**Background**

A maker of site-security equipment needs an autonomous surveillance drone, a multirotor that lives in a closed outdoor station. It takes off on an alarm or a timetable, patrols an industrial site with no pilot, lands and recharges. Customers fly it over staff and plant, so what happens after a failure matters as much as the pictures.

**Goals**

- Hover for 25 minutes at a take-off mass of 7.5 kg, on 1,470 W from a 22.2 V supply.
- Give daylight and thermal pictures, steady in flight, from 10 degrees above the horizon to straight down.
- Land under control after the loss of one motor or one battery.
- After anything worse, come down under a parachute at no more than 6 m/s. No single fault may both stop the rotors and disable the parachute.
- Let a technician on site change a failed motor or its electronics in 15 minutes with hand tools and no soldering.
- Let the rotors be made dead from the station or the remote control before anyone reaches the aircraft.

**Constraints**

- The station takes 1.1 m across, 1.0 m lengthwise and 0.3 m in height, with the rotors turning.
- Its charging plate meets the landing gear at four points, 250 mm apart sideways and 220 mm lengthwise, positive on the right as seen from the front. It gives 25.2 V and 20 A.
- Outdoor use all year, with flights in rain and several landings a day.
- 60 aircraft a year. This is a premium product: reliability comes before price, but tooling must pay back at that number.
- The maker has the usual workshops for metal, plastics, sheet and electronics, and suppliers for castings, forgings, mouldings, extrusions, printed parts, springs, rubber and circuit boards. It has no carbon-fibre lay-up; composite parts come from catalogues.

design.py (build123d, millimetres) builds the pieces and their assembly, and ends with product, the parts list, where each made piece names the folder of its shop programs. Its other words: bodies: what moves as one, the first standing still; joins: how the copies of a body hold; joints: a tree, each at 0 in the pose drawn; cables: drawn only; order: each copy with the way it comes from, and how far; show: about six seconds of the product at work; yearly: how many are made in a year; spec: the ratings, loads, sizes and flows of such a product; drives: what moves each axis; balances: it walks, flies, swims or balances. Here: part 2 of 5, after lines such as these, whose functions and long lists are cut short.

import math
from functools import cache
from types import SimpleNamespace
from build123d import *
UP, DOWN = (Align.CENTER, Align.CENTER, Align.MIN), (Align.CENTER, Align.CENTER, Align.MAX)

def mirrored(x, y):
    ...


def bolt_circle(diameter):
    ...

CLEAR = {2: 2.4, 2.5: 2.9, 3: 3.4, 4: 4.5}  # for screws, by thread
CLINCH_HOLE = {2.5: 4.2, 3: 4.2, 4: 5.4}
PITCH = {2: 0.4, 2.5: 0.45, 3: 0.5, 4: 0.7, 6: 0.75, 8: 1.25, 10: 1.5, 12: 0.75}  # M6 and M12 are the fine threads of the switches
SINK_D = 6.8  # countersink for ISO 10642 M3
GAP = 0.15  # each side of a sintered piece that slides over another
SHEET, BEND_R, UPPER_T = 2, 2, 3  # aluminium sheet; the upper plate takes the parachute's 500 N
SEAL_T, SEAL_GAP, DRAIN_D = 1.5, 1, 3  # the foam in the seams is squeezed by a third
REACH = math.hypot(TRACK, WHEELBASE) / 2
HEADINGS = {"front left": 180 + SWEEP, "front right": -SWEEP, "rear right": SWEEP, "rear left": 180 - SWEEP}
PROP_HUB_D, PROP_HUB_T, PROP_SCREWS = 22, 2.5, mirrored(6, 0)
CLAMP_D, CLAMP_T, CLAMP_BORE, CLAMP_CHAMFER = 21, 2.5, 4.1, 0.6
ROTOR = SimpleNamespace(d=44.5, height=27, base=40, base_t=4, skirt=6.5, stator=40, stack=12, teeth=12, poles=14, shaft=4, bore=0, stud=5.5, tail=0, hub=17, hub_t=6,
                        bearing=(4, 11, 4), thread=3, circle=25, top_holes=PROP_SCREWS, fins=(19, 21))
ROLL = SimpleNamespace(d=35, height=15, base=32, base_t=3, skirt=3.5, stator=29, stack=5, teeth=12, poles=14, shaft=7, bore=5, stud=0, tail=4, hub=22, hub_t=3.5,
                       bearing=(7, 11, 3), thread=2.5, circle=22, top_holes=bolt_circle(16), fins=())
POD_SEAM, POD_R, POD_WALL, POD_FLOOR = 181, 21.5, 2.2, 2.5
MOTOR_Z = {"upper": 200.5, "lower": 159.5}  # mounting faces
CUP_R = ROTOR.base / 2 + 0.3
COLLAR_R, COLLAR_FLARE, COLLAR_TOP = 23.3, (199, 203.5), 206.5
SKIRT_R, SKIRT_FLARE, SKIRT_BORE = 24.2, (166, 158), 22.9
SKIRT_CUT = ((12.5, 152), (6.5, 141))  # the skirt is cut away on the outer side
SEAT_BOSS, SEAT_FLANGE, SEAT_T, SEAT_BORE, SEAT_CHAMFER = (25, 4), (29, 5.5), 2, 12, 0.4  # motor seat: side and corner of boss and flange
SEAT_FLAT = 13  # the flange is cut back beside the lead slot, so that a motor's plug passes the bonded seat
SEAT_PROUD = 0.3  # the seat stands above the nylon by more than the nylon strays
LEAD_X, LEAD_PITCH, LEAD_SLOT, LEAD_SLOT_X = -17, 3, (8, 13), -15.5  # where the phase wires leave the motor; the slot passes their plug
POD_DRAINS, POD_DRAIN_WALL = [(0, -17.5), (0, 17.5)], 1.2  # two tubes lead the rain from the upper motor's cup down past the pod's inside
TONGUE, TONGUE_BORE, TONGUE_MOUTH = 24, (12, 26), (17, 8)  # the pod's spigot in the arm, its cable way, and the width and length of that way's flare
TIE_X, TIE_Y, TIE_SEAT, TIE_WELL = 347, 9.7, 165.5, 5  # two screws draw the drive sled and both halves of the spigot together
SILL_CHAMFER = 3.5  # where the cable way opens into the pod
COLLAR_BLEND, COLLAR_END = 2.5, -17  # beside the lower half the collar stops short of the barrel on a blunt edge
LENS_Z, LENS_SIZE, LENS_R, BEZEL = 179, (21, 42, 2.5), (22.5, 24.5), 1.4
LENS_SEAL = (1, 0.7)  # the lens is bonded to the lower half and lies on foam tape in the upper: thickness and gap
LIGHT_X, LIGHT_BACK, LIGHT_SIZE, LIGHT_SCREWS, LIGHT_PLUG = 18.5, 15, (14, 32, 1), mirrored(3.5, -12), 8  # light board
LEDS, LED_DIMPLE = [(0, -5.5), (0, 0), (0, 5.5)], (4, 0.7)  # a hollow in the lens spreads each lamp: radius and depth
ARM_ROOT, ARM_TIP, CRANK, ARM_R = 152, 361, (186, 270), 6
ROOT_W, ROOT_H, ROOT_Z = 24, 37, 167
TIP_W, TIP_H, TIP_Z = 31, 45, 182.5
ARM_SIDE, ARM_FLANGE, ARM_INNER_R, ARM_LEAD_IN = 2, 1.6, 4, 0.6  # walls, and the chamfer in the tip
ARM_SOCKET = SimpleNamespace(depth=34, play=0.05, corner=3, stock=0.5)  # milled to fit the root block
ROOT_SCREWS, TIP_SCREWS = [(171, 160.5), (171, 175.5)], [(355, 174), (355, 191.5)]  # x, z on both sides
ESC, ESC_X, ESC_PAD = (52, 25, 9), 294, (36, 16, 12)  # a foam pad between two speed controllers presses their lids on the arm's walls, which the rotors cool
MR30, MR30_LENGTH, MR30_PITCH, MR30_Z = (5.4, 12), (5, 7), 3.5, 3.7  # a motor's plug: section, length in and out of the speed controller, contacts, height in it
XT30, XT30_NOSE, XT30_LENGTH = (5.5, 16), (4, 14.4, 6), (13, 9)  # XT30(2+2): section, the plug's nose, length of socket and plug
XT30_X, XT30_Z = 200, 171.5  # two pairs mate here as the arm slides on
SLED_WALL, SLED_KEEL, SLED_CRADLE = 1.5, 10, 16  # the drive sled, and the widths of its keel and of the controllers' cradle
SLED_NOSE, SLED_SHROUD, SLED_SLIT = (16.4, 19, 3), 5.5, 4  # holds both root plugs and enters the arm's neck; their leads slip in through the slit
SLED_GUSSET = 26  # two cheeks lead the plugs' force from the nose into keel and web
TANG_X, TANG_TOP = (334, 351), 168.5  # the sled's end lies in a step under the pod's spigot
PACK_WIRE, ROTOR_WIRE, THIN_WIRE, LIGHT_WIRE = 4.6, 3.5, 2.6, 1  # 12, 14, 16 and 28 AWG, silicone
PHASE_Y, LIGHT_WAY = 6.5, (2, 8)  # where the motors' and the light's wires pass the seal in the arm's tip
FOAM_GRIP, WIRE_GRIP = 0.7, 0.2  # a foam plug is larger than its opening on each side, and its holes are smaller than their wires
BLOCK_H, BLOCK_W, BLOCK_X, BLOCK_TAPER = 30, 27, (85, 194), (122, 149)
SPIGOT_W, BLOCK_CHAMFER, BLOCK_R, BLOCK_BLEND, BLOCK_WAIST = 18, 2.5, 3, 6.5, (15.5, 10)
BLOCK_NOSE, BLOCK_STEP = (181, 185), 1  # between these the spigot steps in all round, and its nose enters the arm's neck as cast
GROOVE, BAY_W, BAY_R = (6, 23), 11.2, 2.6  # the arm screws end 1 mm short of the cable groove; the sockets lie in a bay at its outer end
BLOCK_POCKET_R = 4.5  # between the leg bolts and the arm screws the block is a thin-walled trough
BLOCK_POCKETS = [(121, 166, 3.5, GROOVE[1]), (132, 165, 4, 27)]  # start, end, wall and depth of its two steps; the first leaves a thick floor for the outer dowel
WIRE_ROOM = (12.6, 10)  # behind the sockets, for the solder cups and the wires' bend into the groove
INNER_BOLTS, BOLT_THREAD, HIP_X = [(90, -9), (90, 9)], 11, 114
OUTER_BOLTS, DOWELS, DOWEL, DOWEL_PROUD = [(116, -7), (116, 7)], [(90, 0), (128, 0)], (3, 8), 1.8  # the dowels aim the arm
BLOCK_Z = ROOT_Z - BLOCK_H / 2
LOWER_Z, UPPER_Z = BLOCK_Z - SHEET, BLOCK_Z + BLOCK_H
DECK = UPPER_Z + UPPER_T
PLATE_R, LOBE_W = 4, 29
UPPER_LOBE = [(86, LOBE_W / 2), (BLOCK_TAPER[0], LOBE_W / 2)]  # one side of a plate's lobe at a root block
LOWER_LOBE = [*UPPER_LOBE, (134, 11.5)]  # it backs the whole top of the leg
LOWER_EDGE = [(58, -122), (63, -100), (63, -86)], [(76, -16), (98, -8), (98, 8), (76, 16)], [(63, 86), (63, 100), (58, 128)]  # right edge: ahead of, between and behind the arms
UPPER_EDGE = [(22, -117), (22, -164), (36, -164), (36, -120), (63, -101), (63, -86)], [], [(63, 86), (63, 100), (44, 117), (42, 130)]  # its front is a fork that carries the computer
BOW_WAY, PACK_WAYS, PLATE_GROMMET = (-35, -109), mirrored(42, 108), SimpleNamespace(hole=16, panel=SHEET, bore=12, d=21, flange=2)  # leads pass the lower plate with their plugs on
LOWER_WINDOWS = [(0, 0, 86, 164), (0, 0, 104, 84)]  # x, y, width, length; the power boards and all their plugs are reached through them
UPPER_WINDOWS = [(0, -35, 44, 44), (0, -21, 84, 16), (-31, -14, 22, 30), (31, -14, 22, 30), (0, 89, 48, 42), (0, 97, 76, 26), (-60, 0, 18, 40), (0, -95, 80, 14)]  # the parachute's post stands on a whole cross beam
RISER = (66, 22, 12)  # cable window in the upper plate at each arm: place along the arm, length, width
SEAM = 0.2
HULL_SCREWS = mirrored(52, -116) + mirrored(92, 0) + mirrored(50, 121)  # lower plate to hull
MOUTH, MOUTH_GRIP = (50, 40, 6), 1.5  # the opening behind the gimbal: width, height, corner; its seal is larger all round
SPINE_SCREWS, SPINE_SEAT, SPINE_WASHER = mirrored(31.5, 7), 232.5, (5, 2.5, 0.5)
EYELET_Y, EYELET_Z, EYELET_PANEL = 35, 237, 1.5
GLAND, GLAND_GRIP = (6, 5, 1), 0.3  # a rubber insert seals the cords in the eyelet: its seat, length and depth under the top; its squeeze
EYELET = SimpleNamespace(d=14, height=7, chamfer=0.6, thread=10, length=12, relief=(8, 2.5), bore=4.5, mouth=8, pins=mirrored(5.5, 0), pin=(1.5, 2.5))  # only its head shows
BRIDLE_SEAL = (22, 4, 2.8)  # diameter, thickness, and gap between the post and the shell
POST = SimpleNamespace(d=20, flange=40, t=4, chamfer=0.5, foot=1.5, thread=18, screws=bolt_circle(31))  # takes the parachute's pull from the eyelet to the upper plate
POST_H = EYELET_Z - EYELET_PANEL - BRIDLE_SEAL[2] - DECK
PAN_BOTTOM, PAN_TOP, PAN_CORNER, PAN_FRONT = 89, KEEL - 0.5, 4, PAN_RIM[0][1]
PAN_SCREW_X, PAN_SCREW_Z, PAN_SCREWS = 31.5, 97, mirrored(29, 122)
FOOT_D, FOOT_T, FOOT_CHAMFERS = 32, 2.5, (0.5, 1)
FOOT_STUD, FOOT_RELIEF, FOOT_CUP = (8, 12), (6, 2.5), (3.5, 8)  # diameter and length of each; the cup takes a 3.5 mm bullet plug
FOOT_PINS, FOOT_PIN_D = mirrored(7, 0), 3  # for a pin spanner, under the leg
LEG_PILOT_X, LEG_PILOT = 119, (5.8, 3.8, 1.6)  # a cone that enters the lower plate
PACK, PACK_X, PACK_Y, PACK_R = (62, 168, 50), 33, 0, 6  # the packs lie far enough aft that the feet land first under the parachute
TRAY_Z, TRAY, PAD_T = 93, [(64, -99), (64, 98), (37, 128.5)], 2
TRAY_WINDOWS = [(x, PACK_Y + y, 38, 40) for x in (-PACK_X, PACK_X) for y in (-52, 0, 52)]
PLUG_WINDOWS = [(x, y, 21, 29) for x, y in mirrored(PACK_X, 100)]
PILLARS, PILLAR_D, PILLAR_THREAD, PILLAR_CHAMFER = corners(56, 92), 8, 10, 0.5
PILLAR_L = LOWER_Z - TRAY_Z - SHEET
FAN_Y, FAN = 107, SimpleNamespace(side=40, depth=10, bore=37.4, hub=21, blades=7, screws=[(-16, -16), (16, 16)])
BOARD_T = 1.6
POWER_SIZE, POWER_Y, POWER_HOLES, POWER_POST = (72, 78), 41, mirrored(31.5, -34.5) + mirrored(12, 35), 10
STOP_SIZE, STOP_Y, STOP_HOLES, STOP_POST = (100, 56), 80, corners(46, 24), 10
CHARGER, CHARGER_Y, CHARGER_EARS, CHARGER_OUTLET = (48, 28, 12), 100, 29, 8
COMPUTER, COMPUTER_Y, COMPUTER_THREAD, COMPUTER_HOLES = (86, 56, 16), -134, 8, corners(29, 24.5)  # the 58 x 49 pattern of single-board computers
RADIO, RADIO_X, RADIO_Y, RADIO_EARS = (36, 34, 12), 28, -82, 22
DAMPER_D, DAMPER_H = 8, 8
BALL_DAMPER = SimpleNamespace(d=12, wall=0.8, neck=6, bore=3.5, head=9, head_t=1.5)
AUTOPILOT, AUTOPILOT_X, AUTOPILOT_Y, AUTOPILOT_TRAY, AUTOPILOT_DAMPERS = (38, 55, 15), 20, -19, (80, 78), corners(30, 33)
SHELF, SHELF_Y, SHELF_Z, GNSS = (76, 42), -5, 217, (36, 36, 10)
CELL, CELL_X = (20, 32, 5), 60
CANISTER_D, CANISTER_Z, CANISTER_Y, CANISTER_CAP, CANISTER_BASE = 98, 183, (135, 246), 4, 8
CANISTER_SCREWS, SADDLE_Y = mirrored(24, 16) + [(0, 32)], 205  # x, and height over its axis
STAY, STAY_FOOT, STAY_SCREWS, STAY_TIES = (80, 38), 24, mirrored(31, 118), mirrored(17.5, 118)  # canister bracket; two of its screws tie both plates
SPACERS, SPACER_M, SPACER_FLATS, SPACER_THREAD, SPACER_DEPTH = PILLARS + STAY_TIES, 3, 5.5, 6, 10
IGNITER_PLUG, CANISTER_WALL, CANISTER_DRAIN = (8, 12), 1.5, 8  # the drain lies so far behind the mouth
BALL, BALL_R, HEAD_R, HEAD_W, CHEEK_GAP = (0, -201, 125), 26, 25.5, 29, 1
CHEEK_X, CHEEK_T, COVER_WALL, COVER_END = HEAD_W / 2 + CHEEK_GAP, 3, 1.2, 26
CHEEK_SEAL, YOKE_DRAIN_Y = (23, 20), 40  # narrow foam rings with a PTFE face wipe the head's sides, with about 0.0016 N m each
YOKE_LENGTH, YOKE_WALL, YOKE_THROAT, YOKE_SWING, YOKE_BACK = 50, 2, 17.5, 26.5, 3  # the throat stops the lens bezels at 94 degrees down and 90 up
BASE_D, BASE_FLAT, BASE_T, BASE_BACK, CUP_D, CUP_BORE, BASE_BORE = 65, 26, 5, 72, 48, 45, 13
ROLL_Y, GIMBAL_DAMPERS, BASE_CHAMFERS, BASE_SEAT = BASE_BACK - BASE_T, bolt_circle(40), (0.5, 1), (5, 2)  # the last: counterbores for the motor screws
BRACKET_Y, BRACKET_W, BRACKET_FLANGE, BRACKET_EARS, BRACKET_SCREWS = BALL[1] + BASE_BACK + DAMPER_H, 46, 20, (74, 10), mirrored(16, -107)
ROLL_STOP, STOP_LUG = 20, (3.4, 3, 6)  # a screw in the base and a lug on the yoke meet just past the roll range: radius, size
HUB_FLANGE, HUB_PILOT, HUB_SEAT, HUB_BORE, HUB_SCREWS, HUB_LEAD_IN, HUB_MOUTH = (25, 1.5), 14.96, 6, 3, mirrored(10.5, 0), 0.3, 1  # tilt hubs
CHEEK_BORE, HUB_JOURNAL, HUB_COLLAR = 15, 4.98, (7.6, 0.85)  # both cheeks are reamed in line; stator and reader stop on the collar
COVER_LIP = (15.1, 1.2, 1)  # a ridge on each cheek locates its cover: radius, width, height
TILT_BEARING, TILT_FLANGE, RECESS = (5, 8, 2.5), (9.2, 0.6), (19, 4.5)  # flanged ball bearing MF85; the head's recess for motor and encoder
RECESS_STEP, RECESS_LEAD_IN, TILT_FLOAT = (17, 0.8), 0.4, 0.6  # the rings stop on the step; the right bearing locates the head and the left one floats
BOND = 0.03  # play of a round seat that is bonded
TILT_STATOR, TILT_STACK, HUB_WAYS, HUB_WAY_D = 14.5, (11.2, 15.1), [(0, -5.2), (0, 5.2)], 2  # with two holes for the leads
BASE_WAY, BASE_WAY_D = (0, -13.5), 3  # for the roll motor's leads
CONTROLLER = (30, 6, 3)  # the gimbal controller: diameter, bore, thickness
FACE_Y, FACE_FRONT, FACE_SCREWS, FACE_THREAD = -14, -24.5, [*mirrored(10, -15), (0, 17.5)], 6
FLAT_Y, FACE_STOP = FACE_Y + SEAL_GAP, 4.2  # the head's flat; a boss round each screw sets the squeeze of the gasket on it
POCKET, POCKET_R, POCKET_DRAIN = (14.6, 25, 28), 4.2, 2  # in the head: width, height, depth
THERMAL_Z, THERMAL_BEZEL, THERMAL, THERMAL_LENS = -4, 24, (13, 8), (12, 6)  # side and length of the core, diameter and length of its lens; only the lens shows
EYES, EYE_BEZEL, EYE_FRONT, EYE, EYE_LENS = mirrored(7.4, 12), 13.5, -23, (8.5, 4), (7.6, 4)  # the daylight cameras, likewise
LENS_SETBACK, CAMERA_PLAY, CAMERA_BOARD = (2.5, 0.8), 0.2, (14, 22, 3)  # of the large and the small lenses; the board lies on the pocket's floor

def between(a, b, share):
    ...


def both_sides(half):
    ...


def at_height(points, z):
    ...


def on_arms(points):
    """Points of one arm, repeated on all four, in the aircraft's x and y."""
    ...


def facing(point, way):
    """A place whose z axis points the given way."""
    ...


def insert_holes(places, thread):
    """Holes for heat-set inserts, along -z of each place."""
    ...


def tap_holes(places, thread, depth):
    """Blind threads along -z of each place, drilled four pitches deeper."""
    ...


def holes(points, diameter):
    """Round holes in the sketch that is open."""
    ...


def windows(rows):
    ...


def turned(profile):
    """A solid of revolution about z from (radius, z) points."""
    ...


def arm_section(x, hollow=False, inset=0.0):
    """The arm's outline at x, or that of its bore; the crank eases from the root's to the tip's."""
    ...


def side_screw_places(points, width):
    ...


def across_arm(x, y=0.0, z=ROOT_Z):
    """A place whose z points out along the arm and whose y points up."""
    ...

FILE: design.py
def sled_nose():
    """z = 0 is where the plugs meet their sockets."""
    with BuildPart() as nose:
        with BuildSketch(Plane.XY.offset(-SLED_SHROUD)):
            RectangleRounded(*SLED_NOSE)
        extrude(amount=SLED_SHROUD + XT30_LENGTH[1] + SLED_WALL)
        with Locations((0, 0, XT30_LENGTH[1])):
            Box(2 * XT30[0] + 2 * GAP, XT30[1] + 2 * GAP, 2 * XT30_LENGTH[1], align=DOWN, mode=Mode.SUBTRACT)
            Box(2 * XT30[0] - SLED_WALL, XT30[1] - SLED_WALL, 2 * SLED_WALL, mode=Mode.SUBTRACT)
        chamfer(nose.faces().sort_by(Axis.Z)[0].edges(), 0.5)
        Box(SLED_SLIT, SLED_NOSE[1], 4 * XT30_LENGTH[1], align=(Align.CENTER, Align.MIN, Align.CENTER), mode=Mode.SUBTRACT)
    return nose.part


def make_drive_sled():
    """Carries an arm's two speed controllers, its root plugs and the leads between them. It is screwed to the pod, and both slide in from the arm's tip as one."""
    start, floor = XT30_X + XT30_LENGTH[1] + SLED_WALL, XT30_Z - SLED_NOSE[1] / 2
    length, height = ESC[0] + 2 * GAP, ESC[1] + 2 * GAP
    with BuildPart() as cradle:  # rails and end stops; the controllers' plugs pass between the stops
        with Locations((ESC_X, 0, TIP_Z)):
            Box(length + 2 * SLED_WALL, SLED_CRADLE, height + 2 * SLED_WALL)
            Box(length, SLED_CRADLE, height, mode=Mode.SUBTRACT)
            Box(2 * length, SLED_CRADLE, XT30[1] + 1, mode=Mode.SUBTRACT)
    with BuildPart() as gussets:
        with BuildSketch(Plane.YZ.offset(start)):
            with Locations((0, XT30_Z)):
                RectangleRounded(*SLED_NOSE)
                RectangleRounded(SLED_NOSE[0] - 2 * SLED_WALL, SLED_NOSE[1] - 2 * SLED_WALL, SLED_NOSE[2] - SLED_WALL, mode=Mode.SUBTRACT)
        extrude(amount=SLED_GUSSET)
        split(bisect_by=Plane((start + SLED_GUSSET, 0, floor + SLED_NOSE[2]), z_dir=(1, 0, 2.5)), keep=Keep.BOTTOM)
    with BuildPart() as sled:
        extrude(arm_section(TANG_X[0], True, GAP), amount=TANG_X[1] - TANG_X[0], dir=(1, 0, 0))
        chamfer(sled.faces().sort_by(Axis.X)[0].edges(), 0.8)
        split(bisect_by=Plane.XY.offset(TANG_TOP), keep=Keep.BOTTOM)
        with Locations([facing((TIE_X, side * TIE_Y, TIE_SEAT), (0, 0, -1)) for side in (-1, 1)]):
            Cylinder(TIE_WELL / 2, TIP_H, align=UP, mode=Mode.SUBTRACT)
            Cylinder(CLEAR[2.5] / 2, TIP_H, mode=Mode.SUBTRACT)
        with Locations((start, 0, floor)):  # keel
            Box(TANG_X[0] + 1 - start, SLED_KEEL, SLED_WALL, align=(Align.MIN, Align.CENTER, Align.MIN))
        with BuildSketch(Plane.XZ):  # web, with a window for the controllers' pad
            top = TIP_Z + height / 2
            Polygon((start, floor), (TANG_X[0], floor), (TANG_X[0], top), (ESC_X - length / 2 - SLED_WALL, top), (ESC_X - length, XT30_Z), (start + XT30[1] / 2, XT30_Z), (start, floor + SLED_WALL), align=None)
            with Locations((ESC_X, TIP_Z)):
                RectangleRounded(ESC_PAD[0] + 2 * GAP, ESC_PAD[1] + 2 * GAP, 2, mode=Mode.SUBTRACT)
        extrude(amount=SLED_WALL / 2, both=True)
        with Locations(across_arm(XT30_X, 0, XT30_Z)):
            add(sled_nose())
        add([gussets.part, cradle.part])
    return sled.part


LIGHT_HOLES = [(side * LIGHT_WAY[0], -side * LIGHT_WAY[1]) for side in (-1, 1)]


def make_tip_seal():
    """Shuts the arm between the pod and the speed controllers; its origin lies on the bore's axis. A knife cut leads each wire in from the edge."""
    with BuildPart() as seal:
        with BuildSketch():
            RectangleRounded(TIP_W - 2 * (ARM_SIDE - FOAM_GRIP), TIP_H - 2 * (ARM_FLANGE - FOAM_GRIP), ARM_INNER_R + FOAM_GRIP)
            split(bisect_by=Plane.XZ.offset(TIP_Z - TANG_TOP + FOAM_GRIP), keep=Keep.BOTTOM)
            holes([point for phase in (-1, 0, 1) for point in mirrored(PHASE_Y, phase * MR30_PITCH)], THIN_WIRE - WIRE_GRIP)
            holes(LIGHT_HOLES, LIGHT_WIRE)
        extrude(amount=ARM_TIP - TONGUE - TANG_X[0])
    return seal.part


def make_lead_seal():
    """Fills the slot under the upper motor, up to the motor seat; its origin lies under the rotor's axis. A knife cut leads each wire in from the edge."""
    outer, inner = LEAD_SLOT_X - LEAD_SLOT[0] / 2 - FOAM_GRIP, FOAM_GRIP - SEAT_BOSS[0] / 2
    with BuildPart() as seal:
        with BuildSketch() as outline:
            with Locations((outer, 0)):
                Rectangle(inner - outer, LEAD_SLOT[1] + 2 * FOAM_GRIP, align=(Align.MIN, Align.CENTER))
            fillet(outline.vertices().group_by(Axis.X)[0], 2 + FOAM_GRIP)
            holes([(LEAD_X, phase * LEAD_PITCH) for phase in (-1, 0, 1)], THIN_WIRE - WIRE_GRIP)
        extrude(amount=PAD_T)
    return seal.part


def make_root_seal():
    with BuildPart() as seal:
        with BuildSketch():
            RectangleRounded(ROOT_W, ROOT_H, ARM_R)
            RectangleRounded(SPIGOT_W + 2 * GAP, BLOCK_H + 2 * GAP, ARM_SOCKET.corner, mode=Mode.SUBTRACT)
        extrude(amount=SEAL_T)
    return seal.part


POD_END = ARM_TIP - REACH
LIGHT_PLACE = Location(Plane((LIGHT_X, 0, LENS_Z + 1), x_dir=(0, 1, 0), z_dir=(1, 0, 0)))
POD_INSERTS = side_screw_places([(x - REACH, z) for x, z in TIP_SCREWS], TIP_W - 2 * ARM_SIDE - 2 * GAP)
POD_TIES = [(TIE_X - REACH, side * TIE_Y) for side in (-1, 1)]


def lens_patch(grow, radii):
    """The navigation light's outline, grown all round, between two radii of the pod."""
    with BuildPart() as patch:
        with BuildSketch(Plane.YZ):
            with Locations((0, LENS_Z)):
                RectangleRounded(LENS_SIZE[0] + 2 * grow, LENS_SIZE[1] + 2 * grow, LENS_SIZE[2] + grow)
        extrude(amount=2 * POD_R)
        with Locations((0, 0, LENS_Z)):
            Cylinder(radii[1], 2 * LENS_SIZE[1], mode=Mode.INTERSECT)
            Cylinder(radii[0], 2 * LENS_SIZE[1], mode=Mode.SUBTRACT)
    return patch.part


def barrel(grow=0.0):
    return turned([(0, SKIRT_CUT[1][1]), (SKIRT_R + grow, SKIRT_CUT[1][1]), (SKIRT_R + grow, SKIRT_FLARE[1] + grow), (POD_R + grow, SKIRT_FLARE[0] + grow),
                   (POD_R + grow, COLLAR_FLARE[0]), (COLLAR_R + grow, COLLAR_FLARE[1]), (COLLAR_R + grow, COLLAR_TOP), (0, COLLAR_TOP)])


def tongue(inset):
    with BuildPart() as part:
        extrude(arm_section(ARM_TIP, True, inset).moved(Pos(-REACH - TONGUE, 0, 0)), amount=TONGUE - POD_END - POD_R / 2, dir=(1, 0, 0))
        chamfer(part.faces().sort_by(Axis.X)[0].edges(), 0.8)
    return part.part


@cache
def pod_cavities():
    """All that is cut from both halves of a pod."""
    floors = MOTOR_Z["lower"] + POD_FLOOR, MOTOR_Z["upper"] - POD_FLOOR
    with BuildPart() as room:
        with Locations((0, 0, floors[0])):
            Cylinder(POD_R - POD_WALL, floors[1] - floors[0], align=UP)
        split(bisect_by=Plane.YZ.offset(LIGHT_BACK), keep=Keep.BOTTOM)
        with BuildSketch(Plane.XY.offset(floors[0])):  # the drains run in two ribs
            for x, y in POD_DRAINS:
                SlotCenterPoint((x, math.copysign(POD_R, y)), (x, y), DRAIN_D + 2 * POD_DRAIN_WALL)
        extrude(amount=floors[1] - floors[0], mode=Mode.SUBTRACT)
        with BuildSketch(Plane.XY.offset(MOTOR_Z["lower"])):
            RectangleRounded(SEAT_BOSS[0] + 2 * GAP, SEAT_BOSS[0] + 2 * GAP, SEAT_BOSS[1])
            with Locations((LEAD_SLOT_X, 0)):
                RectangleRounded(*LEAD_SLOT, 2)
            with Locations(POD_DRAINS):
                Circle(DRAIN_D / 2)
        extrude(amount=MOTOR_Z["upper"] - MOTOR_Z["lower"])
        with Locations((0, 0, MOTOR_Z["upper"] - SEAT_PROUD)):
            Cylinder(CUP_R, 20, align=UP)
        with Locations((0, 0, MOTOR_Z["lower"] + SEAT_PROUD)):
            Cylinder(CUP_R, 20, align=DOWN)
        with Locations((0, 0, MOTOR_Z["lower"] - ROTOR.skirt + 0.5)):
            Cylinder(SKIRT_BORE, 20, align=DOWN)
        with BuildSketch(Plane.YZ.offset(POD_END - TONGUE)):  # cable way
            with Locations((0, floors[1] - 0.5 - TONGUE_BORE[1] / 2)):
                RectangleRounded(*TONGUE_BORE, 3)
        extrude(amount=TONGUE - POD_END)
        for x, width in ((0, TONGUE_MOUTH[0]), (TONGUE_MOUTH[1], TONGUE_BORE[0])):
            with BuildSketch(Plane.YZ.offset(POD_END - TONGUE + x)):
                with Locations((0, floors[1] - 0.5 - TONGUE_BORE[1] / 2)):
                    RectangleRounded(width, TONGUE_BORE[1], 3)
        loft()
        with Locations(LIGHT_PLACE):
            Box(LIGHT_SIZE[0] + 2, LIGHT_SIZE[1] + 2, 10, align=UP)
            Box(LIGHT_PLUG, LIGHT_PLUG, 10)
            with Locations(LIGHT_SCREWS):
                Cylinder(3 / 2, 10)  # for M2 inserts
        add(lens_patch(GAP, (LENS_R[0], 30)))
        with Locations(POD_INSERTS):  # open to the cable way; the screws end 1.5 mm short of it
            Cylinder(2, TIP_W / 2, align=DOWN)
    return room.part


def pod_body():
    with BuildPart() as pod:
        add([barrel(), lens_patch(BEZEL, (POD_R - 1, LENS_R[1] - 0.1)), tongue(GAP)])
    return pod.part


def make_pod_upper_half():
    with BuildPart() as collar:  # the arm's section runs on and blends into the barrel; the lower half's tongue slides through it
        extrude(arm_section(ARM_TIP).moved(Pos(-REACH, 0, 0)), amount=-POD_END, dir=(1, 0, 0))
        with Locations((0, 0, TIP_Z)):
            Cylinder(POD_R, 2 * TIP_H)
        fillet(collar.edges().filter_by(lambda e: POD_END + 1 < e.center().X < -POD_R / 2 and e.bounding_box().min.X > POD_END + 1 and abs(e.center().Z - TIP_Z) < TIP_H - 1), COLLAR_BLEND)
        split(bisect_by=Plane.XY.offset(COLLAR_TOP), keep=Keep.BOTTOM)
        Cylinder(POD_R - POD_WALL / 2, 4 * TIP_Z, mode=Mode.SUBTRACT)
        with BuildPart(mode=Mode.SUBTRACT):
            add([barrel(2 * GAP), tongue(-GAP)])
            with Locations((COLLAR_END, 0, POD_SEAM)):
                Box(2 * POD_R, 2 * POD_R, TIP_H, align=(Align.MIN, Align.CENTER, Align.CENTER))
            split(bisect_by=Plane.XY.offset(POD_SEAM), keep=Keep.BOTTOM)
    with BuildPart() as pod:
        add(pod_body())
        split(bisect_by=Plane.XY.offset(POD_SEAM))
        add(collar.part)
        add(pod_cavities(), mode=Mode.SUBTRACT)
        add(lens_patch(GAP, (LENS_R[0] - LENS_SEAL[1], 30)), mode=Mode.SUBTRACT)
        insert_holes([facing(point, (0, 0, -1)) for point in at_height(POD_TIES, POD_SEAM)], 2.5)
    return pod.part


def make_pod_lower_half():
    with BuildPart() as pod:
        add(pod_body())
        split(bisect_by=Plane.XY.offset(POD_SEAM), keep=Keep.BOTTOM)
        add(pod_cavities(), mode=Mode.SUBTRACT)
        with BuildSketch(Plane.XZ):
            Polygon(*SKIRT_CUT, (30, SKIRT_CUT[1][1]), (30, SKIRT_CUT[0][1]), align=None)
        extrude(amount=30, both=True, mode=Mode.SUBTRACT)
        with BuildSketch(Plane.XZ):  # the lower motor's leads bend over this chamfer
            with Locations((POD_WALL - POD_R, MOTOR_Z["upper"] - POD_FLOOR - 0.5 - TONGUE_BORE[1])):
                RegularPolygon(SILL_CHAMFER, 4)
        extrude(amount=LEAD_PITCH + THIN_WIRE, both=True, mode=Mode.SUBTRACT)
        with Locations((TANG_X[1] - REACH, 0, TANG_TOP)):  # the step for the drive sled
            Box(TONGUE, TIP_W, TIP_H, align=(Align.MAX, Align.CENTER, Align.MAX), mode=Mode.SUBTRACT)
        with Locations(at_height(POD_TIES, POD_SEAM)):
            Cylinder(CLEAR[2.5] / 2, TIP_H, mode=Mode.SUBTRACT)
    return pod.part


def make_lens_seal():
    seat = LENS_R[0] - LENS_SEAL[1]
    with BuildPart() as seal:
        add(lens_patch(0, (seat, seat + LENS_SEAL[0])))
        split(bisect_by=Plane.XY.offset(POD_SEAM))
        with Locations(LIGHT_PLACE):
            Box(LIGHT_SIZE[0] + 2, LIGHT_SIZE[1] + 2, 10, align=UP, mode=Mode.SUBTRACT)
    return seal.part


def make_light_lens():
    """Drawn from the light board's underside, looking along z."""
    radius, depth = LED_DIMPLE
    with BuildPart() as lens:
        add(lens_patch(0, LENS_R).transform_shape(Plane(LIGHT_PLACE).forward_transform))
        with Locations(at_height(LEDS, LENS_R[0] - LIGHT_X + depth - radius)):
            Sphere(radius, rotation=(0, 90, 0), mode=Mode.SUBTRACT)
    return lens.part


def seat_flange():
    with BuildSketch() as flange:
        RectangleRounded(SEAT_FLANGE[0], *SEAT_FLANGE)
        split(bisect_by=Plane.YZ.offset(-SEAT_FLAT))
    return flange.sketch


def make_motor_seat():
    """Bonded under the pod's floor; its boss reaches through to the motor, so that the screws clamp metal only."""
    with BuildPart() as seat:
        with BuildSketch():
            RectangleRounded(SEAT_BOSS[0], *SEAT_BOSS)
        extrude(amount=-POD_FLOOR)
        with BuildSketch(Plane.XY.offset(-POD_FLOOR)):
            add(seat_flange())
        extrude(amount=-SEAT_T)
        chamfer(seat.faces().sort_by(Axis.Z)[-1].edges(), SEAT_CHAMFER)
        with Locations(bolt_circle(ROTOR.circle)):  # the motor's four M3 on a 25 circle
            Hole(CLEAR[3] / 2)
        Hole(SEAT_BORE / 2)
    return seat.part


def make_propeller_clamp():
    with BuildPart() as clamp:
        Cylinder(CLAMP_D / 2, CLAMP_T, align=UP)
        chamfer(clamp.edges().group_by(Axis.Z)[-1], CLAMP_CHAMFER)
        Hole(CLAMP_BORE / 2)
        with Locations(at_height(PROP_SCREWS, CLAMP_T)):
            CounterSinkHole(CLEAR[3] / 2, SINK_D / 2, counter_sink_angle=90)
    return clamp.part


def make_controller_pad():
    with BuildPart() as pad:
        with BuildSketch():
            RectangleRounded(*ESC_PAD[:2], 2)
        extrude(amount=ESC_PAD[2])
    return pad.part


# ---- Centre frame


def taper_at(x):
    """Half the root block's width on the line of its taper."""
    return between(BLOCK_W, SPIGOT_W, (x - BLOCK_TAPER[0]) / (BLOCK_TAPER[1] - BLOCK_TAPER[0])) / 2


def spigot_outline():
    """Taper, spigot and nose. The taper runs on past the block's inner end, so that its chamfer runs out beside the leg bolts."""
    start = BLOCK_X[0] - 2 * BLOCK_CHAMFER
    with BuildSketch() as outline:
        half = [(start, taper_at(start)), (BLOCK_TAPER[1], SPIGOT_W / 2), (BLOCK_NOSE[0], SPIGOT_W / 2), (BLOCK_NOSE[1], SPIGOT_W / 2 - BLOCK_STEP), (BLOCK_X[1], SPIGOT_W / 2 - BLOCK_STEP)]
        Polygon(*[(x, -y) for x, y in half], *half[::-1], align=None)
        fillet(outline.vertices().filter_by_position(Axis.X, BLOCK_TAPER[1], BLOCK_NOSE[1]), BLOCK_BLEND)
        fillet(outline.vertices().group_by(Axis.X)[0] + outline.vertices().group_by(Axis.X)[-1], BLOCK_R)
    return outline.sketch.face()


def block_outline():
    waist = (INNER_BOLTS[0][0] + OUTER_BOLTS[0][0]) / 2
    with BuildSketch() as outline:
        add(spigot_outline())
        with Locations((BLOCK_X[0], 0)):
            Rectangle(BLOCK_X[1], BLOCK_W, align=(Align.MIN, Align.CENTER), mode=Mode.INTERSECT)
        holes([(waist, -BLOCK_WAIST[0]), (waist, BLOCK_WAIST[0])], 2 * BLOCK_WAIST[1])
        fillet(outline.vertices().filter_by_position(Axis.X, BLOCK_X[0], waist + BLOCK_WAIST[1]), BLOCK_R)
    return outline.sketch.face()


def block_pocket(start, end, wall):
    with BuildSketch() as outline:
        half = [(start, taper_at(start) - wall), (BLOCK_TAPER[1], SPIGOT_W / 2 - wall), (end, SPIGOT_W / 2 - wall)]
        Polygon(*[(x, -y) for x, y in half], *half[::-1], align=None)
        fillet(outline.vertices(), BLOCK_POCKET_R)
    return outline.sketch.face()


SOCKET_BACK, BAY_DEPTH = XT30_X - XT30_LENGTH[0], UPPER_Z - XT30_Z + XT30[1] / 2
BAYS = [(SOCKET_BACK - WIRE_ROOM[0], WIRE_ROOM[1]), (SOCKET_BACK - BAY_R, BAY_W)]  # start and width of the wires' room and of the sockets' bay, whose corners stop them


def make_root_block():
    with BuildPart() as block:
        extrude(spigot_outline(), amount=BLOCK_H)
        chamfer(block.edges().group_by(Axis.Z)[0] + block.edges().group_by(Axis.Z)[-1], BLOCK_CHAMFER)
        extrude(block_outline(), amount=BLOCK_H, dir=(0, 0, 1), mode=Mode.INTERSECT)
        for start, end, wall, depth in BLOCK_POCKETS:
            extrude(block_pocket(start, end, wall).moved(Pos(0, 0, BLOCK_H)), amount=depth, dir=(0, 0, -1), mode=Mode.SUBTRACT)
        with Locations((sum(BLOCK_X) / 2, 0, BLOCK_H)):  # cable groove
            Box(2 * BLOCK_X[1], *GROOVE, align=DOWN, mode=Mode.SUBTRACT)
        with BuildSketch(Plane.XY.offset(BLOCK_H)):
            for start, width in BAYS:
                with Locations((start, 0)):
                    RectangleRounded(XT30_X - start, width, BAY_R, align=(Align.MIN, Align.CENTER))
        extrude(amount=-BAY_DEPTH, mode=Mode.SUBTRACT)
        with BuildSketch(Plane.XZ):  # the nose's step, below and above
            for z, inward in ((0, BLOCK_STEP), (BLOCK_H, -BLOCK_STEP)):
                Polygon((BLOCK_NOSE[1] - BLOCK_STEP, z), (XT30_X, z), (XT30_X, z + inward), (BLOCK_NOSE[1], z + inward), align=None)
        extrude(amount=BLOCK_W, both=True, mode=Mode.SUBTRACT)
        with Locations(INNER_BOLTS):
            Hole((4 - PITCH[4]) / 2)
        tap_holes([facing((x, y, z), (0, 0, way)) for x, y in INNER_BOLTS for z, way in ((0, -1), (BLOCK_H, 1))], 4, BOLT_THREAD)
        with Locations(OUTER_BOLTS):
            Hole(CLEAR[4] / 2)
        with Locations(DOWELS):
            Hole(DOWEL[0] / 2)
        with Locations([facing((x, 0, z - BLOCK_Z), (0, 1, 0)) for x, z in ROOT_SCREWS]):
            Hole(3 / 2)  # M3 through both walls
    return block.part


def plate_outline(lobe, front, side, rear):
    """A centre plate with a lobe for each root block, between the given points of its right edge."""
    lobes, n = on_arms([(x, -y) for x, y in lobe] + lobe[::-1]), 2 * len(lobe)
    with BuildSketch() as outline:
        Polygon(*both_sides(front + lobes[n:2 * n] + side + lobes[2 * n:3 * n] + rear), align=None)
        fillet(outline.vertices(), PLATE_R)
        holes(on_arms(INNER_BOLTS + OUTER_BOLTS), CLEAR[4])
    return outline.sketch


POWER_TOP = DECK - POWER_POST  # the power boards hang from the upper plate with their parts toward the battery hatch
POWER_PLACES = [Rot(0, 0, turn) * Pos(0, -POWER_Y, POWER_TOP) * Rot(0, 180, 0) for turn in (0, 180)]
POWER_POSTS = [tuple((place * Pos(x, y)).position)[:2] for place in POWER_PLACES for x, y in POWER_HOLES]
STOP_POSTS = [(x, STOP_Y + y) for x, y in STOP_HOLES]
LOWER_NUTS = BRACKET_SCREWS + mirrored(CHARGER_EARS, CHARGER_Y)
RADIO_SCREWS = [(x + dx, y) for x, y in mirrored(RADIO_X, RADIO_Y) for dx in (-RADIO_EARS, RADIO_EARS)]
DECK_DAMPERS = [(x, AUTOPILOT_Y + y) for x, y in AUTOPILOT_DAMPERS]
COMPUTER_SCREWS = [(x, COMPUTER_Y + y) for x, y in COMPUTER_HOLES]
FAN_SCREWS = [(x, FAN_Y + y) for x, y in FAN.screws]
POST_SCREWS = [(x, EYELET_Y + y) for x, y in POST.screws]


def make_lower_plate():
    with BuildPart() as plate:
        with BuildSketch():
            add(plate_outline(LOWER_LOBE, *LOWER_EDGE))
            windows(LOWER_WINDOWS)
            holes(on_arms([(LEG_PILOT_X, 0)]), LEG_PILOT[0] + 2 * GAP)
            holes(on_arms(DOWELS[:1]), DOWEL[0] + 0.1)
            with Locations([Rot(0, 0, heading) * Pos(DOWELS[1]) for heading in HEADINGS.values()]):
                SlotOverall(DOWEL[0] + 1, DOWEL[0] + 0.1, mode=Mode.SUBTRACT)
            holes([BOW_WAY, *PACK_WAYS], PLATE_GROMMET.hole)
            holes(HULL_SCREWS + PILLARS, CLEAR[3])
            holes(LOWER_NUTS + STAY_TIES, CLINCH_HOLE[3])
        extrude(amount=SHEET)
    return plate.part

def make_upper_plate():
    with BuildPart() as plate:
        with BuildSketch():
            add(plate_outline(UPPER_LOBE, *UPPER_EDGE))
            windows(UPPER_WINDOWS)
            with Locations([Rot(0, 0, heading) * Pos(RISER[0], 0) for heading in HEADINGS.values()]):
                SlotOverall(*RISER[1:], mode=Mode.SUBTRACT)
            holes(COMPUTER_SCREWS + SPACERS, CLEAR[3])
            holes(POWER_POSTS + STOP_POSTS + RADIO_SCREWS, CLINCH_HOLE[3])
            holes(STAY_SCREWS + POST_SCREWS, CLINCH_HOLE[4])
            holes(DECK_DAMPERS, BALL_DAMPER.neck)
        extrude(amount=UPPER_T)
    return plate.part


def make_bridle_post():
    r, c = POST.d / 2, POST.chamfer
    with BuildPart() as post:
        add(turned([(0, 0), (POST.flange / 2, 0), (POST.flange / 2, POST.t - c), (POST.flange / 2 - c, POST.t), (r + POST.foot, POST.t), (r, POST.t + POST.foot), (r, POST_H - c), (r - c, POST_H), (0, POST_H)]))
        tap_holes([Pos(0, 0, POST_H)], EYELET.thread, POST.thread)
        with Locations(POST.screws):
            Hole(CLEAR[4] / 2)
    return post.part


def make_bridle_eyelet():
    """It swivels on the bridle and is screwed into the post from outside, after the upper shell; its shoulder lies on z = 0."""
    e, r, root = EYELET, EYELET.thread / 2, EYELET.relief[0] / 2
    with BuildPart() as eyelet:
        add(turned([(0, -e.length), (root, -e.length), (r, r - root - e.length), (r, -e.relief[1]), (root, -e.relief[1]), (root, 0), (e.d / 2, 0),
                    (e.d / 2, e.height - e.chamfer), (e.d / 2 - e.chamfer, e.height), (0, e.height)]))
        with Locations((0, 0, e.height)):
            Hole(e.bore / 2)
            CounterSinkHole(GLAND[0] / 2, e.mouth / 2, GLAND[1] + GLAND[2], counter_sink_angle=90)
            with Locations(e.pins):  # for a pin spanner
                Hole(e.pin[0] / 2, e.pin[1])
    return eyelet.part


def make_bridle_seal():
    with BuildPart() as seal:
        Cylinder(BRIDLE_SEAL[0] / 2, BRIDLE_SEAL[1], align=UP)
        Hole(EYELET.d / 2)
    return seal.part


def make_battery_tray():
    with BuildPart() as tray:
        with BuildSketch() as outline:
            Polygon(*both_sides(TRAY), align=None)
            fillet(outline.vertices(), PLATE_R)
            windows(TRAY_WINDOWS + PLUG_WINDOWS)
            holes([(0, FAN_Y)], FAN.bore - 1)
            holes(PILLARS, CLEAR[3])
            holes(FAN_SCREWS + PAN_SCREWS, CLINCH_HOLE[3])
        extrude(amount=SHEET)
    return tray.part


def make_battery_pad():
    with BuildPart() as pad:
        with BuildSketch():
            with Locations((0, PACK_Y)):
                RectangleRounded(2 * PACK_X + PACK[0] - 4, PACK[1] - 4, PLATE_R)
            windows(TRAY_WINDOWS)
        extrude(amount=PAD_T)
    return pad.part


def make_cell_pad():
    with BuildPart() as pad:
        with BuildSketch():
            RectangleRounded(CELL[0] + 4, CELL[1] + 4, PLATE_R)
        extrude(amount=PAD_T)
    return pad.part


def make_tray_pillar():
    with BuildPart() as pillar:
        Cylinder(PILLAR_D / 2, PILLAR_L, align=UP)
        chamfer(pillar.edges().filter_by(GeomType.CIRCLE), PILLAR_CHAMFER)
        tap_holes([facing((0, 0, 0), (0, 0, -1)), Pos(0, 0, PILLAR_L)], 3, PILLAR_THREAD)
    return pillar.part


def make_contact_foot():
    """Carries the aircraft and meets the station's charging plate; the lead's plug swivels in the stud, which goes in with thread lock."""
    r, root, top, (low, high) = FOOT_STUD[0] / 2, FOOT_RELIEF[0] / 2, FOOT_T + FOOT_STUD[1], FOOT_CHAMFERS
    with BuildPart() as foot:
        add(turned([(0, 0), (FOOT_D / 2 - low, 0), (FOOT_D / 2, low), (FOOT_D / 2, FOOT_T - high), (FOOT_D / 2 - high, FOOT_T), (root, FOOT_T),
                    (root, FOOT_T + FOOT_RELIEF[1]), (r, FOOT_T + FOOT_RELIEF[1]), (r, top - r + root), (root, top), (0, top)]))
        with Locations((0, 0, top)):
            Cylinder(FOOT_CUP[0] / 2, FOOT_CUP[1], align=DOWN, mode=Mode.SUBTRACT)
        with Locations(FOOT_PINS):
            Hole(FOOT_PIN_D / 2)
    return foot.part


def make_autopilot_tray():
    with BuildPart() as tray:
        with BuildSketch():
            RectangleRounded(*AUTOPILOT_TRAY, PLATE_R)
            windows([(x, 0, 22, 38) for x in (-AUTOPILOT_X, AUTOPILOT_X)])
            holes(AUTOPILOT_DAMPERS, BALL_DAMPER.neck)
        extrude(amount=SHEET)
    return tray.part


def make_aerial_shelf():
    """The satellite aerial's ground plane; it hangs under the spine."""
    with BuildPart() as shelf:
        with BuildSketch():
            with Locations((0, SHELF_Y)):
                RectangleRounded(*SHELF, PLATE_R)
            holes(SPINE_SCREWS, CLINCH_HOLE[2.5])
        extrude(amount=SHEET)
    return shelf.part


def angle_section(leg_length, foot_length):
    """Sheet bent square, with its outer corner at the origin, the foot along +x and the leg along +y."""
    with BuildSketch() as section:
        Polygon((0, 0), (foot_length, 0), (foot_length, SHEET), (SHEET, SHEET), (SHEET, leg_length), (0, leg_length), align=None)
        fillet(section.vertices().sort_by_distance((SHEET, SHEET, 0))[0], BEND_R)
        fillet(section.vertices().sort_by_distance((0, 0, 0))[0], BEND_R + SHEET)
    return section.sketch


def stay_face():
    """The canister bracket's upright, with the foot's underside at y = 0."""
    with BuildSketch() as face:
        Rectangle(*STAY, align=(Align.CENTER, Align.MIN))
        chamfer(face.vertices().group_by(Axis.Y)[-1], 14)
        holes([(x, CANISTER_Z + z - DECK) for x, z in CANISTER_SCREWS], CLEAR[4])
        holes([(0, CANISTER_Z + CANISTER_SCREWS[0][1] - DECK)], IGNITER_PLUG[0] + 2)  # for the igniter's plug
    return face.sketch


STAY_HOLES = [([(x, y - CANISTER_Y[0]) for x, y in points], CLEAR[thread]) for points, thread in ((STAY_SCREWS, 4), (STAY_TIES, 3))]
BRACKET_HOLES = [(x, y - BRACKET_Y) for x, y in BRACKET_SCREWS]


def make_canister_bracket():
    """The outer corner of the bend lies along x; the foot points to -y."""
    with BuildPart() as bracket:
        with BuildSketch(Plane((0, 0, 0), x_dir=(0, -1, 0), z_dir=(-1, 0, 0))):
            add(angle_section(STAY[1], STAY_FOOT))
        extrude(amount=STAY[0] / 2, both=True)
        with BuildSketch(Plane.XZ):
            add(stay_face())
        extrude(amount=STAY_FOOT, mode=Mode.INTERSECT)
        for points, diameter in STAY_HOLES:
            with Locations(points):
                Hole(diameter / 2)
    return bracket.part


def gimbal_bracket_face():
    """The gimbal bracket's upright, with the flange's top at y = 0."""
    axis, ears = BALL[2] - LOWER_Z, PAN_SCREW_Z - LOWER_Z
    with BuildSketch() as face:
        Rectangle(BRACKET_W, -ears, align=(Align.CENTER, Align.MAX))
        with Locations((0, ears)):
            Rectangle(*BRACKET_EARS)
        fillet(face.vertices().filter_by_position(Axis.Y, 2 * ears, -1), 2)
        holes([(x, axis + z) for x, z in GIMBAL_DAMPERS], CLEAR[3])
        holes([(0, axis)], 20)
        holes(mirrored(PAN_SCREW_X, ears), CLINCH_HOLE[2.5])
    return face.sketch


def make_gimbal_bracket():
    """The outer corner of the bend lies along x; the flange points to +y and the upright down."""
    with BuildPart() as bracket:
        with BuildSketch(Plane((0, 0, 0), x_dir=(0, 1, 0), z_dir=(-1, 0, 0))):
            add(angle_section(LOWER_Z - PAN_BOTTOM, BRACKET_FLANGE))
        extrude(amount=BRACKET_EARS[0] / 2, both=True)
        with BuildSketch(Plane.XZ):
            add(gimbal_bracket_face())
        extrude(amount=-BRACKET_FLANGE, mode=Mode.INTERSECT)
        with Locations(BRACKET_HOLES):
            Hole(CLEAR[3] / 2)
    return bracket.part


# ---- Camera gimbal

ROLL_PLACE = Location(Plane((0, ROLL_Y, 0), x_dir=(1, 0, 0), z_dir=(0, -1, 0)))
SIDES = [Location(Plane((0, 0, 0), x_dir=(0, 0, side), z_dir=(side, 0, 0))) for side in (1, -1)]  # right, left
CUP_H = ROLL_Y - YOKE_LENGTH - 0.6


def make_gimbal_base():
    """The roll motor stands on z = 0, inside the cup."""
    rear, front = BASE_CHAMFERS
    with BuildPart() as base:
        add(turned([(BASE_BORE / 2, 0), (BASE_BORE / 2, -BASE_T), (BASE_D / 2 - rear, -BASE_T), (BASE_D / 2, rear - BASE_T), (BASE_D / 2, -front), (BASE_D / 2 - front, 0),
                    (CUP_D / 2, 0), (CUP_D / 2, CUP_H), (CUP_BORE / 2, CUP_H), (CUP_BORE / 2, 0)]))
        split(bisect_by=Plane.XZ.offset(-BASE_FLAT))  # clears the chin
        with Locations(*GIMBAL_DAMPERS, (ROLL_STOP, 0)):
            Hole(3 / 2)  # M3
        with Locations(BASE_WAY):
            Hole(BASE_WAY_D / 2)
        with Locations([facing((x, y, -BASE_T), (0, 0, -1)) for x, y in bolt_circle(ROLL.circle)]):
            CounterBoreHole(CLEAR[2.5] / 2, BASE_SEAT[0] / 2, BASE_SEAT[1])
    return base.part


def make_mouth_seal():
    """Fills the bow's mouth round the gimbal controller and the dampers."""
    with BuildPart() as seal:
        with BuildSketch():
            RectangleRounded(MOUTH[0] + 2 * MOUTH_GRIP, MOUTH[1] + 2 * MOUTH_GRIP, MOUTH[2] + MOUTH_GRIP)
            Circle(CONTROLLER[0] / 2 + 2.5, mode=Mode.SUBTRACT)
            holes([*GIMBAL_DAMPERS, (ROLL_STOP, 0)], DAMPER_D)
        extrude(amount=DAMPER_H)
    return seal.part


def yoke_body(radius):
    with BuildPart() as body:
        with BuildSketch():
            with BuildLine():
                RadiusArc((0, -radius), (radius, 0), -radius)
                Polyline((radius, 0), (radius, YOKE_LENGTH), (0, YOKE_LENGTH), (0, -radius))
            make_face()
        revolve(axis=Axis.Y)
    return body.part.rotate(Axis.Y, 90)


def make_gimbal_yoke():
    outer, seat = CHEEK_X + CHEEK_T, ROLL_Y - ROLL.height
    with BuildPart() as yoke:
        add(yoke_body(BALL_R))
        with Locations(facing((0, YOKE_LENGTH, 0), (0, 1, 0))):
            Cylinder(ROLL.hub / 2 + 1, seat - YOKE_LENGTH, align=UP)
        with Locations(facing((0, seat - YOKE_BACK, 0), (0, -1, 0))):
            Cylinder(ROLL.hub / 2, 5, align=UP, mode=Mode.SUBTRACT)
            Cylinder(ROLL.bore / 2 + 1, 10, mode=Mode.SUBTRACT)
        with Locations(facing((0, YOKE_LENGTH - YOKE_WALL, 0), (0, -1, 0))):
            Cylinder(BALL_R - YOKE_WALL, YOKE_LENGTH - COVER_END - 2 * YOKE_WALL, align=UP, mode=Mode.SUBTRACT)
        with Locations((0, YOKE_DRAIN_Y, 0)):
            Cylinder(DRAIN_D / 2, 2 * BALL_R, align=DOWN, mode=Mode.SUBTRACT)
        with Locations([ROLL_PLACE * Pos(x, y, ROLL.height) for x, y in ROLL.top_holes]):
            Cylinder(CLEAR[2.5] / 2, 10, mode=Mode.SUBTRACT)
        with Locations(ROLL_PLACE * Pos(-ROLL_STOP, 0, ROLL_Y - YOKE_LENGTH)):
            Box(*STOP_LUG, align=DOWN)
        Cylinder(YOKE_SWING, 2 * CHEEK_X, rotation=(0, 90, 0), mode=Mode.SUBTRACT)  # the head's swing
        with Locations((0, YOKE_THROAT, 0)):
            Box(2 * CHEEK_X, 2 * BALL_R, 3 * BALL_R, align=(Align.CENTER, Align.MAX, Align.CENTER), mode=Mode.SUBTRACT)
        with Locations((0, COVER_END, 0)):
            Box(2 * CHEEK_X - 2 * YOKE_WALL, 10, 2 * ROLL.hub - 10, mode=Mode.SUBTRACT)
        for side in (-1, 1):
            with Locations((side * (outer + BALL_R / 2), COVER_END, 0)):  # seats for the cheek covers, with a way for the wires
                Box(BALL_R, 3 * BALL_R, 3 * BALL_R, align=(Align.CENTER, Align.MAX, Align.CENTER), mode=Mode.SUBTRACT)
            with Locations((side * (outer + 2.5), COVER_END, 0)):
                Box(5, 10, 8, mode=Mode.SUBTRACT)
        with Locations(SIDES):
            with Locations((0, 0, outer)):
                Cylinder(CHEEK_BORE / 2, 2 * CHEEK_T, mode=Mode.SUBTRACT)
                with Locations(HUB_SCREWS):
                    Cylinder(3 / 2, 2 * CHEEK_T, mode=Mode.SUBTRACT)  # for M2 inserts
        with BuildSketch(*(Plane.YZ.offset(x) for x in (outer, -outer - COVER_LIP[2]))):
            Circle(COVER_LIP[0])
            Circle(COVER_LIP[0] - COVER_LIP[1], mode=Mode.SUBTRACT)
            split(bisect_by=Plane.YZ, keep=Keep.BOTTOM)
        extrude(amount=COVER_LIP[2])
    return yoke.part


def make_cheek_cover():
    with BuildPart() as cover:
        add(yoke_body(BALL_R))
        add(yoke_body(BALL_R - COVER_WALL), mode=Mode.SUBTRACT)
        split(bisect_by=Plane.YZ.offset(CHEEK_X + CHEEK_T))
        split(bisect_by=Plane.XZ.offset(SEAM - COVER_END))
    return cover.part


def make_cheek_seal():
    with BuildPart() as seal:
        Cylinder(CHEEK_SEAL[0] / 2, SEAL_T, align=UP)
        Hole(CHEEK_SEAL[1] / 2)
    return seal.part


HEAD_FLOOR = HEAD_W / 2 - RECESS[1]
HUB_Z = (HEAD_FLOOR + TILT_FLANGE[1] - TILT_BEARING[2], HEAD_FLOOR + TILT_FLANGE[1], CHEEK_X, CHEEK_X + CHEEK_T, CHEEK_X + CHEEK_T + HUB_FLANGE[1])  # tip, shoulder, pilot, flange, back
READER = CHEEK_X - HUB_COLLAR[1] - 3, CHEEK_X - HUB_COLLAR[1]  # the encoder's reader along the hub


def make_tilt_hub():
    """A hollow stub axle: the bearing sits on its tip, the motor's stator or the encoder's reader behind it."""
    tip, shoulder, pilot, flange, back = HUB_Z
    r, c, collar = HUB_JOURNAL / 2, HUB_LEAD_IN, pilot - HUB_COLLAR[1]
    with BuildPart() as hub:
        add(turned([(HUB_BORE / 2, tip), (r - c, tip), (r, tip + c), (r, shoulder), (HUB_SEAT / 2, shoulder), (HUB_SEAT / 2, collar), (HUB_COLLAR[0] / 2, collar), (HUB_COLLAR[0] / 2, pilot),
                    (HUB_PILOT / 2 - c, pilot), (HUB_PILOT / 2, pilot + c), (HUB_PILOT / 2, flange), (HUB_FLANGE[0] / 2, flange), (HUB_FLANGE[0] / 2, back),
                    (HUB_BORE / 2 + HUB_MOUTH, back), (HUB_BORE / 2, back - HUB_MOUTH)]))
        with Locations(HUB_SCREWS):
            Hole(CLEAR[2] / 2)
        with Locations(HUB_WAYS):
            Hole(HUB_WAY_D / 2)
    return hub.part


def head_slice():
    with BuildPart() as body:
        Sphere(HEAD_R, rotation=(0, 90, 0))
        Box(HEAD_W, 3 * HEAD_R, 3 * HEAD_R, mode=Mode.INTERSECT)
    return body.part


def forward(x, y, z):
    return Location(Plane((x, y, z), x_dir=(1, 0, 0), z_dir=(0, -1, 0)))


def recess_profile(extra):
    """Diameters and depths of a recess in the head, from its mouth to the bearing's seat; the floor lies deeper by extra."""
    ring, seat, step, floor, c = RECESS[0] + BOND, TILT_BEARING[1] + BOND, RECESS[1] - RECESS_STEP[1], RECESS[1] + extra, RECESS_LEAD_IN
    return [(ring + 2 * c, 0), (ring, c), (ring, step), (RECESS_STEP[0], step), (RECESS_STEP[0], floor), (seat + c, floor), (seat, floor + c / 2)]


def make_camera_head():
    with BuildPart() as head:
        add(head_slice())
        split(bisect_by=Plane.XZ.offset(-FLAT_Y), keep=Keep.BOTTOM)
        right, left = ([(d / 2, side * (HEAD_W / 2 - depth)) for d, depth in recess_profile(extra)] for side, extra in ((1, 0), (-1, TILT_FLOAT)))
        with Locations(SIDES[0]):
            add(turned([(0, HEAD_W / 2), *right, *left[::-1], (0, -HEAD_W / 2)]), mode=Mode.SUBTRACT)
        with BuildSketch(Plane.XZ.offset(-FLAT_Y)):
            RectangleRounded(*POCKET[:2], POCKET_R)
        extrude(amount=-POCKET[2], mode=Mode.SUBTRACT)
        Cylinder(POCKET_DRAIN / 2, 2 * HEAD_R, align=DOWN, mode=Mode.SUBTRACT)
        tap_holes([forward(x, FLAT_Y, z) for x, z in FACE_SCREWS], 2, FACE_THREAD)
    return head.part


def make_face_seal():
    with BuildPart() as seal:
        with BuildSketch():
            Circle(math.sqrt(HEAD_R ** 2 - FACE_Y ** 2))
            Rectangle(HEAD_W, 2 * HEAD_R, mode=Mode.INTERSECT)
            RectangleRounded(*POCKET[:2], POCKET_R, mode=Mode.SUBTRACT)
            holes(FACE_SCREWS, FACE_STOP)
        extrude(amount=SEAL_T)
    return seal.part


THERMAL_SEAT = forward(0, FACE_FRONT + LENS_SETBACK[0] + THERMAL_LENS[1], THERMAL_Z)
EYE_SEATS = [forward(x, EYE_FRONT + LENS_SETBACK[1] + EYE_LENS[1], z) for x, z in EYES]


def make_camera_face():
    """Each camera goes in from behind, until its square body stops on the floor of a square seat."""
    with BuildPart() as face:
        add(head_slice())
        split(bisect_by=Plane.XZ.offset(-FACE_Y))
        split(bisect_by=Plane.XZ.offset(-EYE_FRONT - 1), keep=Keep.BOTTOM)
        with Locations(forward(0, FACE_Y, THERMAL_Z)):
            Cylinder(THERMAL_BEZEL / 2, FACE_Y - FACE_FRONT, align=UP)
        with Locations([forward(x, FACE_Y, z) for x, z in EYES]):
            Cylinder(EYE_BEZEL / 2, FACE_Y - EYE_FRONT, align=UP)
        with Locations(forward(0, FACE_FRONT, THERMAL_Z)):
            Cone(THERMAL_LENS[0] / 2 + 1, THERMAL_BEZEL / 2 - 2, LENS_SETBACK[0], align=DOWN, mode=Mode.SUBTRACT)
        for seats, (side, length), (lens, _) in (([THERMAL_SEAT], THERMAL, THERMAL_LENS), (EYE_SEATS, EYE, EYE_LENS)):
            with Locations(seats):
                Cylinder((lens + CAMERA_PLAY) / 2, HEAD_R, align=UP, mode=Mode.SUBTRACT)
            with BuildSketch(*(Plane(seat) for seat in seats)):
                RectangleRounded(side + CAMERA_PLAY, side + CAMERA_PLAY, 0.8)
            extrude(amount=-length - 1, mode=Mode.SUBTRACT)
        with Locations(forward(0, FACE_Y, EYES[0][1] - 1.5)):  # a way for the two small cameras' leads
            Box(2 * EYES[1][0], 5, 3, align=UP, mode=Mode.SUBTRACT)
        with Locations([forward(x, FACE_Y, z) for x, z in FACE_SCREWS]):
            Cylinder(FACE_STOP / 2, SEAL_GAP, align=DOWN)
        with Locations([forward(x, FACE_Y - 2, z) for x, z in FACE_SCREWS]):
            Cylinder(2.1, 10, align=UP, mode=Mode.SUBTRACT)
            Cylinder(CLEAR[2] / 2, 8, mode=Mode.SUBTRACT)
    return face.part


# ---- Circuit boards, bare


def board(size, thickness, points, hole):
    with BuildPart() as pcb:
        with BuildSketch():
            RectangleRounded(*size, 2)
            holes(points, hole)
        extrude(amount=thickness)
    return pcb.part


def make_power_board():
    return board(POWER_SIZE, BOARD_T, POWER_HOLES, 3.2)


def make_stop_board():
    return board(STOP_SIZE, BOARD_T, STOP_HOLES, 3.2)


def make_light_board():
    return board(LIGHT_SIZE[:2], LIGHT_SIZE[2], LIGHT_SCREWS, CLEAR[2])


# ---- Bought units


def tube(outer, inner, start, end):
    return turned([(inner / 2, start), (outer / 2, start), (outer / 2, end), (inner / 2, end)])


def bearing_levels(m):
    return 1.5, m.height - m.hub_t - 0.2 - m.bearing[2]


def motor_base(m):
    """Mounting face on z = 0, with the tube that carries the stator and both bearings."""
    low, high = bearing_levels(m)
    with BuildPart() as base:
        with BuildSketch():
            Circle(m.base / 2)
            with PolarLocations(m.base / 2, 4):  # open between the four arms, for air and leads
                Circle(m.base * 0.16, mode=Mode.SUBTRACT)
        extrude(amount=m.base_t)
        Cylinder(m.bearing[1] / 2 + 2, high + m.bearing[2], align=UP)
        Hole(m.bearing[1] / 2 - 0.7)
        with Locations((0, 0, low + m.bearing[2])):
            Cylinder(m.bearing[1] / 2, m.height, align=DOWN, mode=Mode.SUBTRACT)
        with Locations((0, 0, high)):
            Cylinder(m.bearing[1] / 2, m.height, align=UP, mode=Mode.SUBTRACT)
        with Locations(bolt_circle(m.circle)):
            Hole(m.thread / 2)
    return base.part


def wound_stator(diameter, bore, teeth, start, end, stack):
    """Laminations with a coil on each tooth; the coils stand out above and below."""
    root, tip = bore / 2 + diameter / 14, diameter / 2 - diameter / 28
    pitch = math.pi * diameter / teeth
    with BuildPart() as stator:
        with BuildSketch(Plane.XY.offset((start + end - stack) / 2)):
            Circle(diameter / 2)
            Circle(tip, mode=Mode.SUBTRACT)
            with PolarLocations(diameter / 2, teeth, 180 / teeth):
                Rectangle(diameter / 8, pitch / 6, mode=Mode.SUBTRACT)
            with PolarLocations((root + tip) / 2, teeth):
                Rectangle(tip - root + diameter / 40, pitch / 5)
            Circle(root)
            Circle(bore / 2, mode=Mode.SUBTRACT)
        extrude(amount=stack)
        with BuildPart(mode=Mode.PRIVATE) as coil:
            with BuildSketch(Plane((root + diameter / 80, 0, (start + end) / 2), x_dir=(0, 1, 0), z_dir=(1, 0, 0))):
                SlotOverall(end - start, min(5.4 * root / teeth, 0.8 * (end - start)), rotation=90)
            extrude(amount=tip - root - diameter / 30)
        with PolarLocations(0, teeth):
            add(coil.part)
    return stator.part


def motor_stator(m):
    return wound_stator(m.stator, m.bearing[1] + 4, m.teeth, m.skirt + 0.3, m.height - 4, m.stack)


def motor_bell(m):
    """Steel ring with its magnets, under a vented cap."""
    top, ring = m.height - 2, m.d / 2 - 1
    with BuildPart() as bell:
        with Locations((0, 0, m.skirt)):
            Cylinder(m.d / 2, top - m.skirt, align=UP)
        chamfer(bell.edges().group_by(Axis.Z)[-1], 0.9)
        with Locations((0, 0, top - 1.5)):
            Cylinder(ring, m.height, align=DOWN, mode=Mode.SUBTRACT)
        with BuildSketch(Plane.XY.offset(m.skirt + 1)):
            Circle(ring + 0.1)
            Circle(m.stator / 2 + 0.2, mode=Mode.SUBTRACT)
            with PolarLocations(ring, m.poles):
                Rectangle(6, 2, mode=Mode.SUBTRACT)
        extrude(amount=top - m.skirt - 4)
        for z in m.fins:
            add(tube(m.d + 1, m.d - 0.7, z, z + 0.6), mode=Mode.SUBTRACT)
        with BuildSketch(Plane.XY.offset(top)):
            Circle(m.hub / 2)
            if m.fins:
                for k in range(6):
                    SlotArc(Edge.make_circle(m.d / 3, start_angle=60 * k + 16, end_angle=60 * k + 44), 4.5)
        extrude(amount=-2, mode=Mode.SUBTRACT)
    return bell.part


def motor_shaft(m):
    """Shaft with the hub that the load is screwed to, and the clip that retains it."""
    with BuildPart() as shaft:
        with Locations((0, 0, 0.3 - m.tail)):
            Cylinder(m.shaft / 2, m.height + m.stud + m.tail - 0.3, align=UP)
        with Locations((0, 0, m.height)):
            Cylinder(m.hub / 2, m.hub_t, align=DOWN)
            with Locations(m.top_holes):
                Cylinder(m.thread / 2, m.hub_t, align=DOWN, mode=Mode.SUBTRACT)
        with Locations((0, 0, bearing_levels(m)[0] - 0.1)):
            Cylinder(m.shaft / 2 + 1.2, 0.6, align=DOWN)
        if m.bore:
            Hole(m.bore / 2)
    return shaft.part


def motor_bearing(m):
    bore, outer, width = m.bearing
    with BuildPart() as bearing:
        add(tube(outer, bore + 0.04, 0, width))
        for z in (0, width - 0.3):  # the shields
            add(tube(between(bore, outer, 0.75), between(bore, outer, 0.25), z, z + 0.3), mode=Mode.SUBTRACT)
    return bearing.part
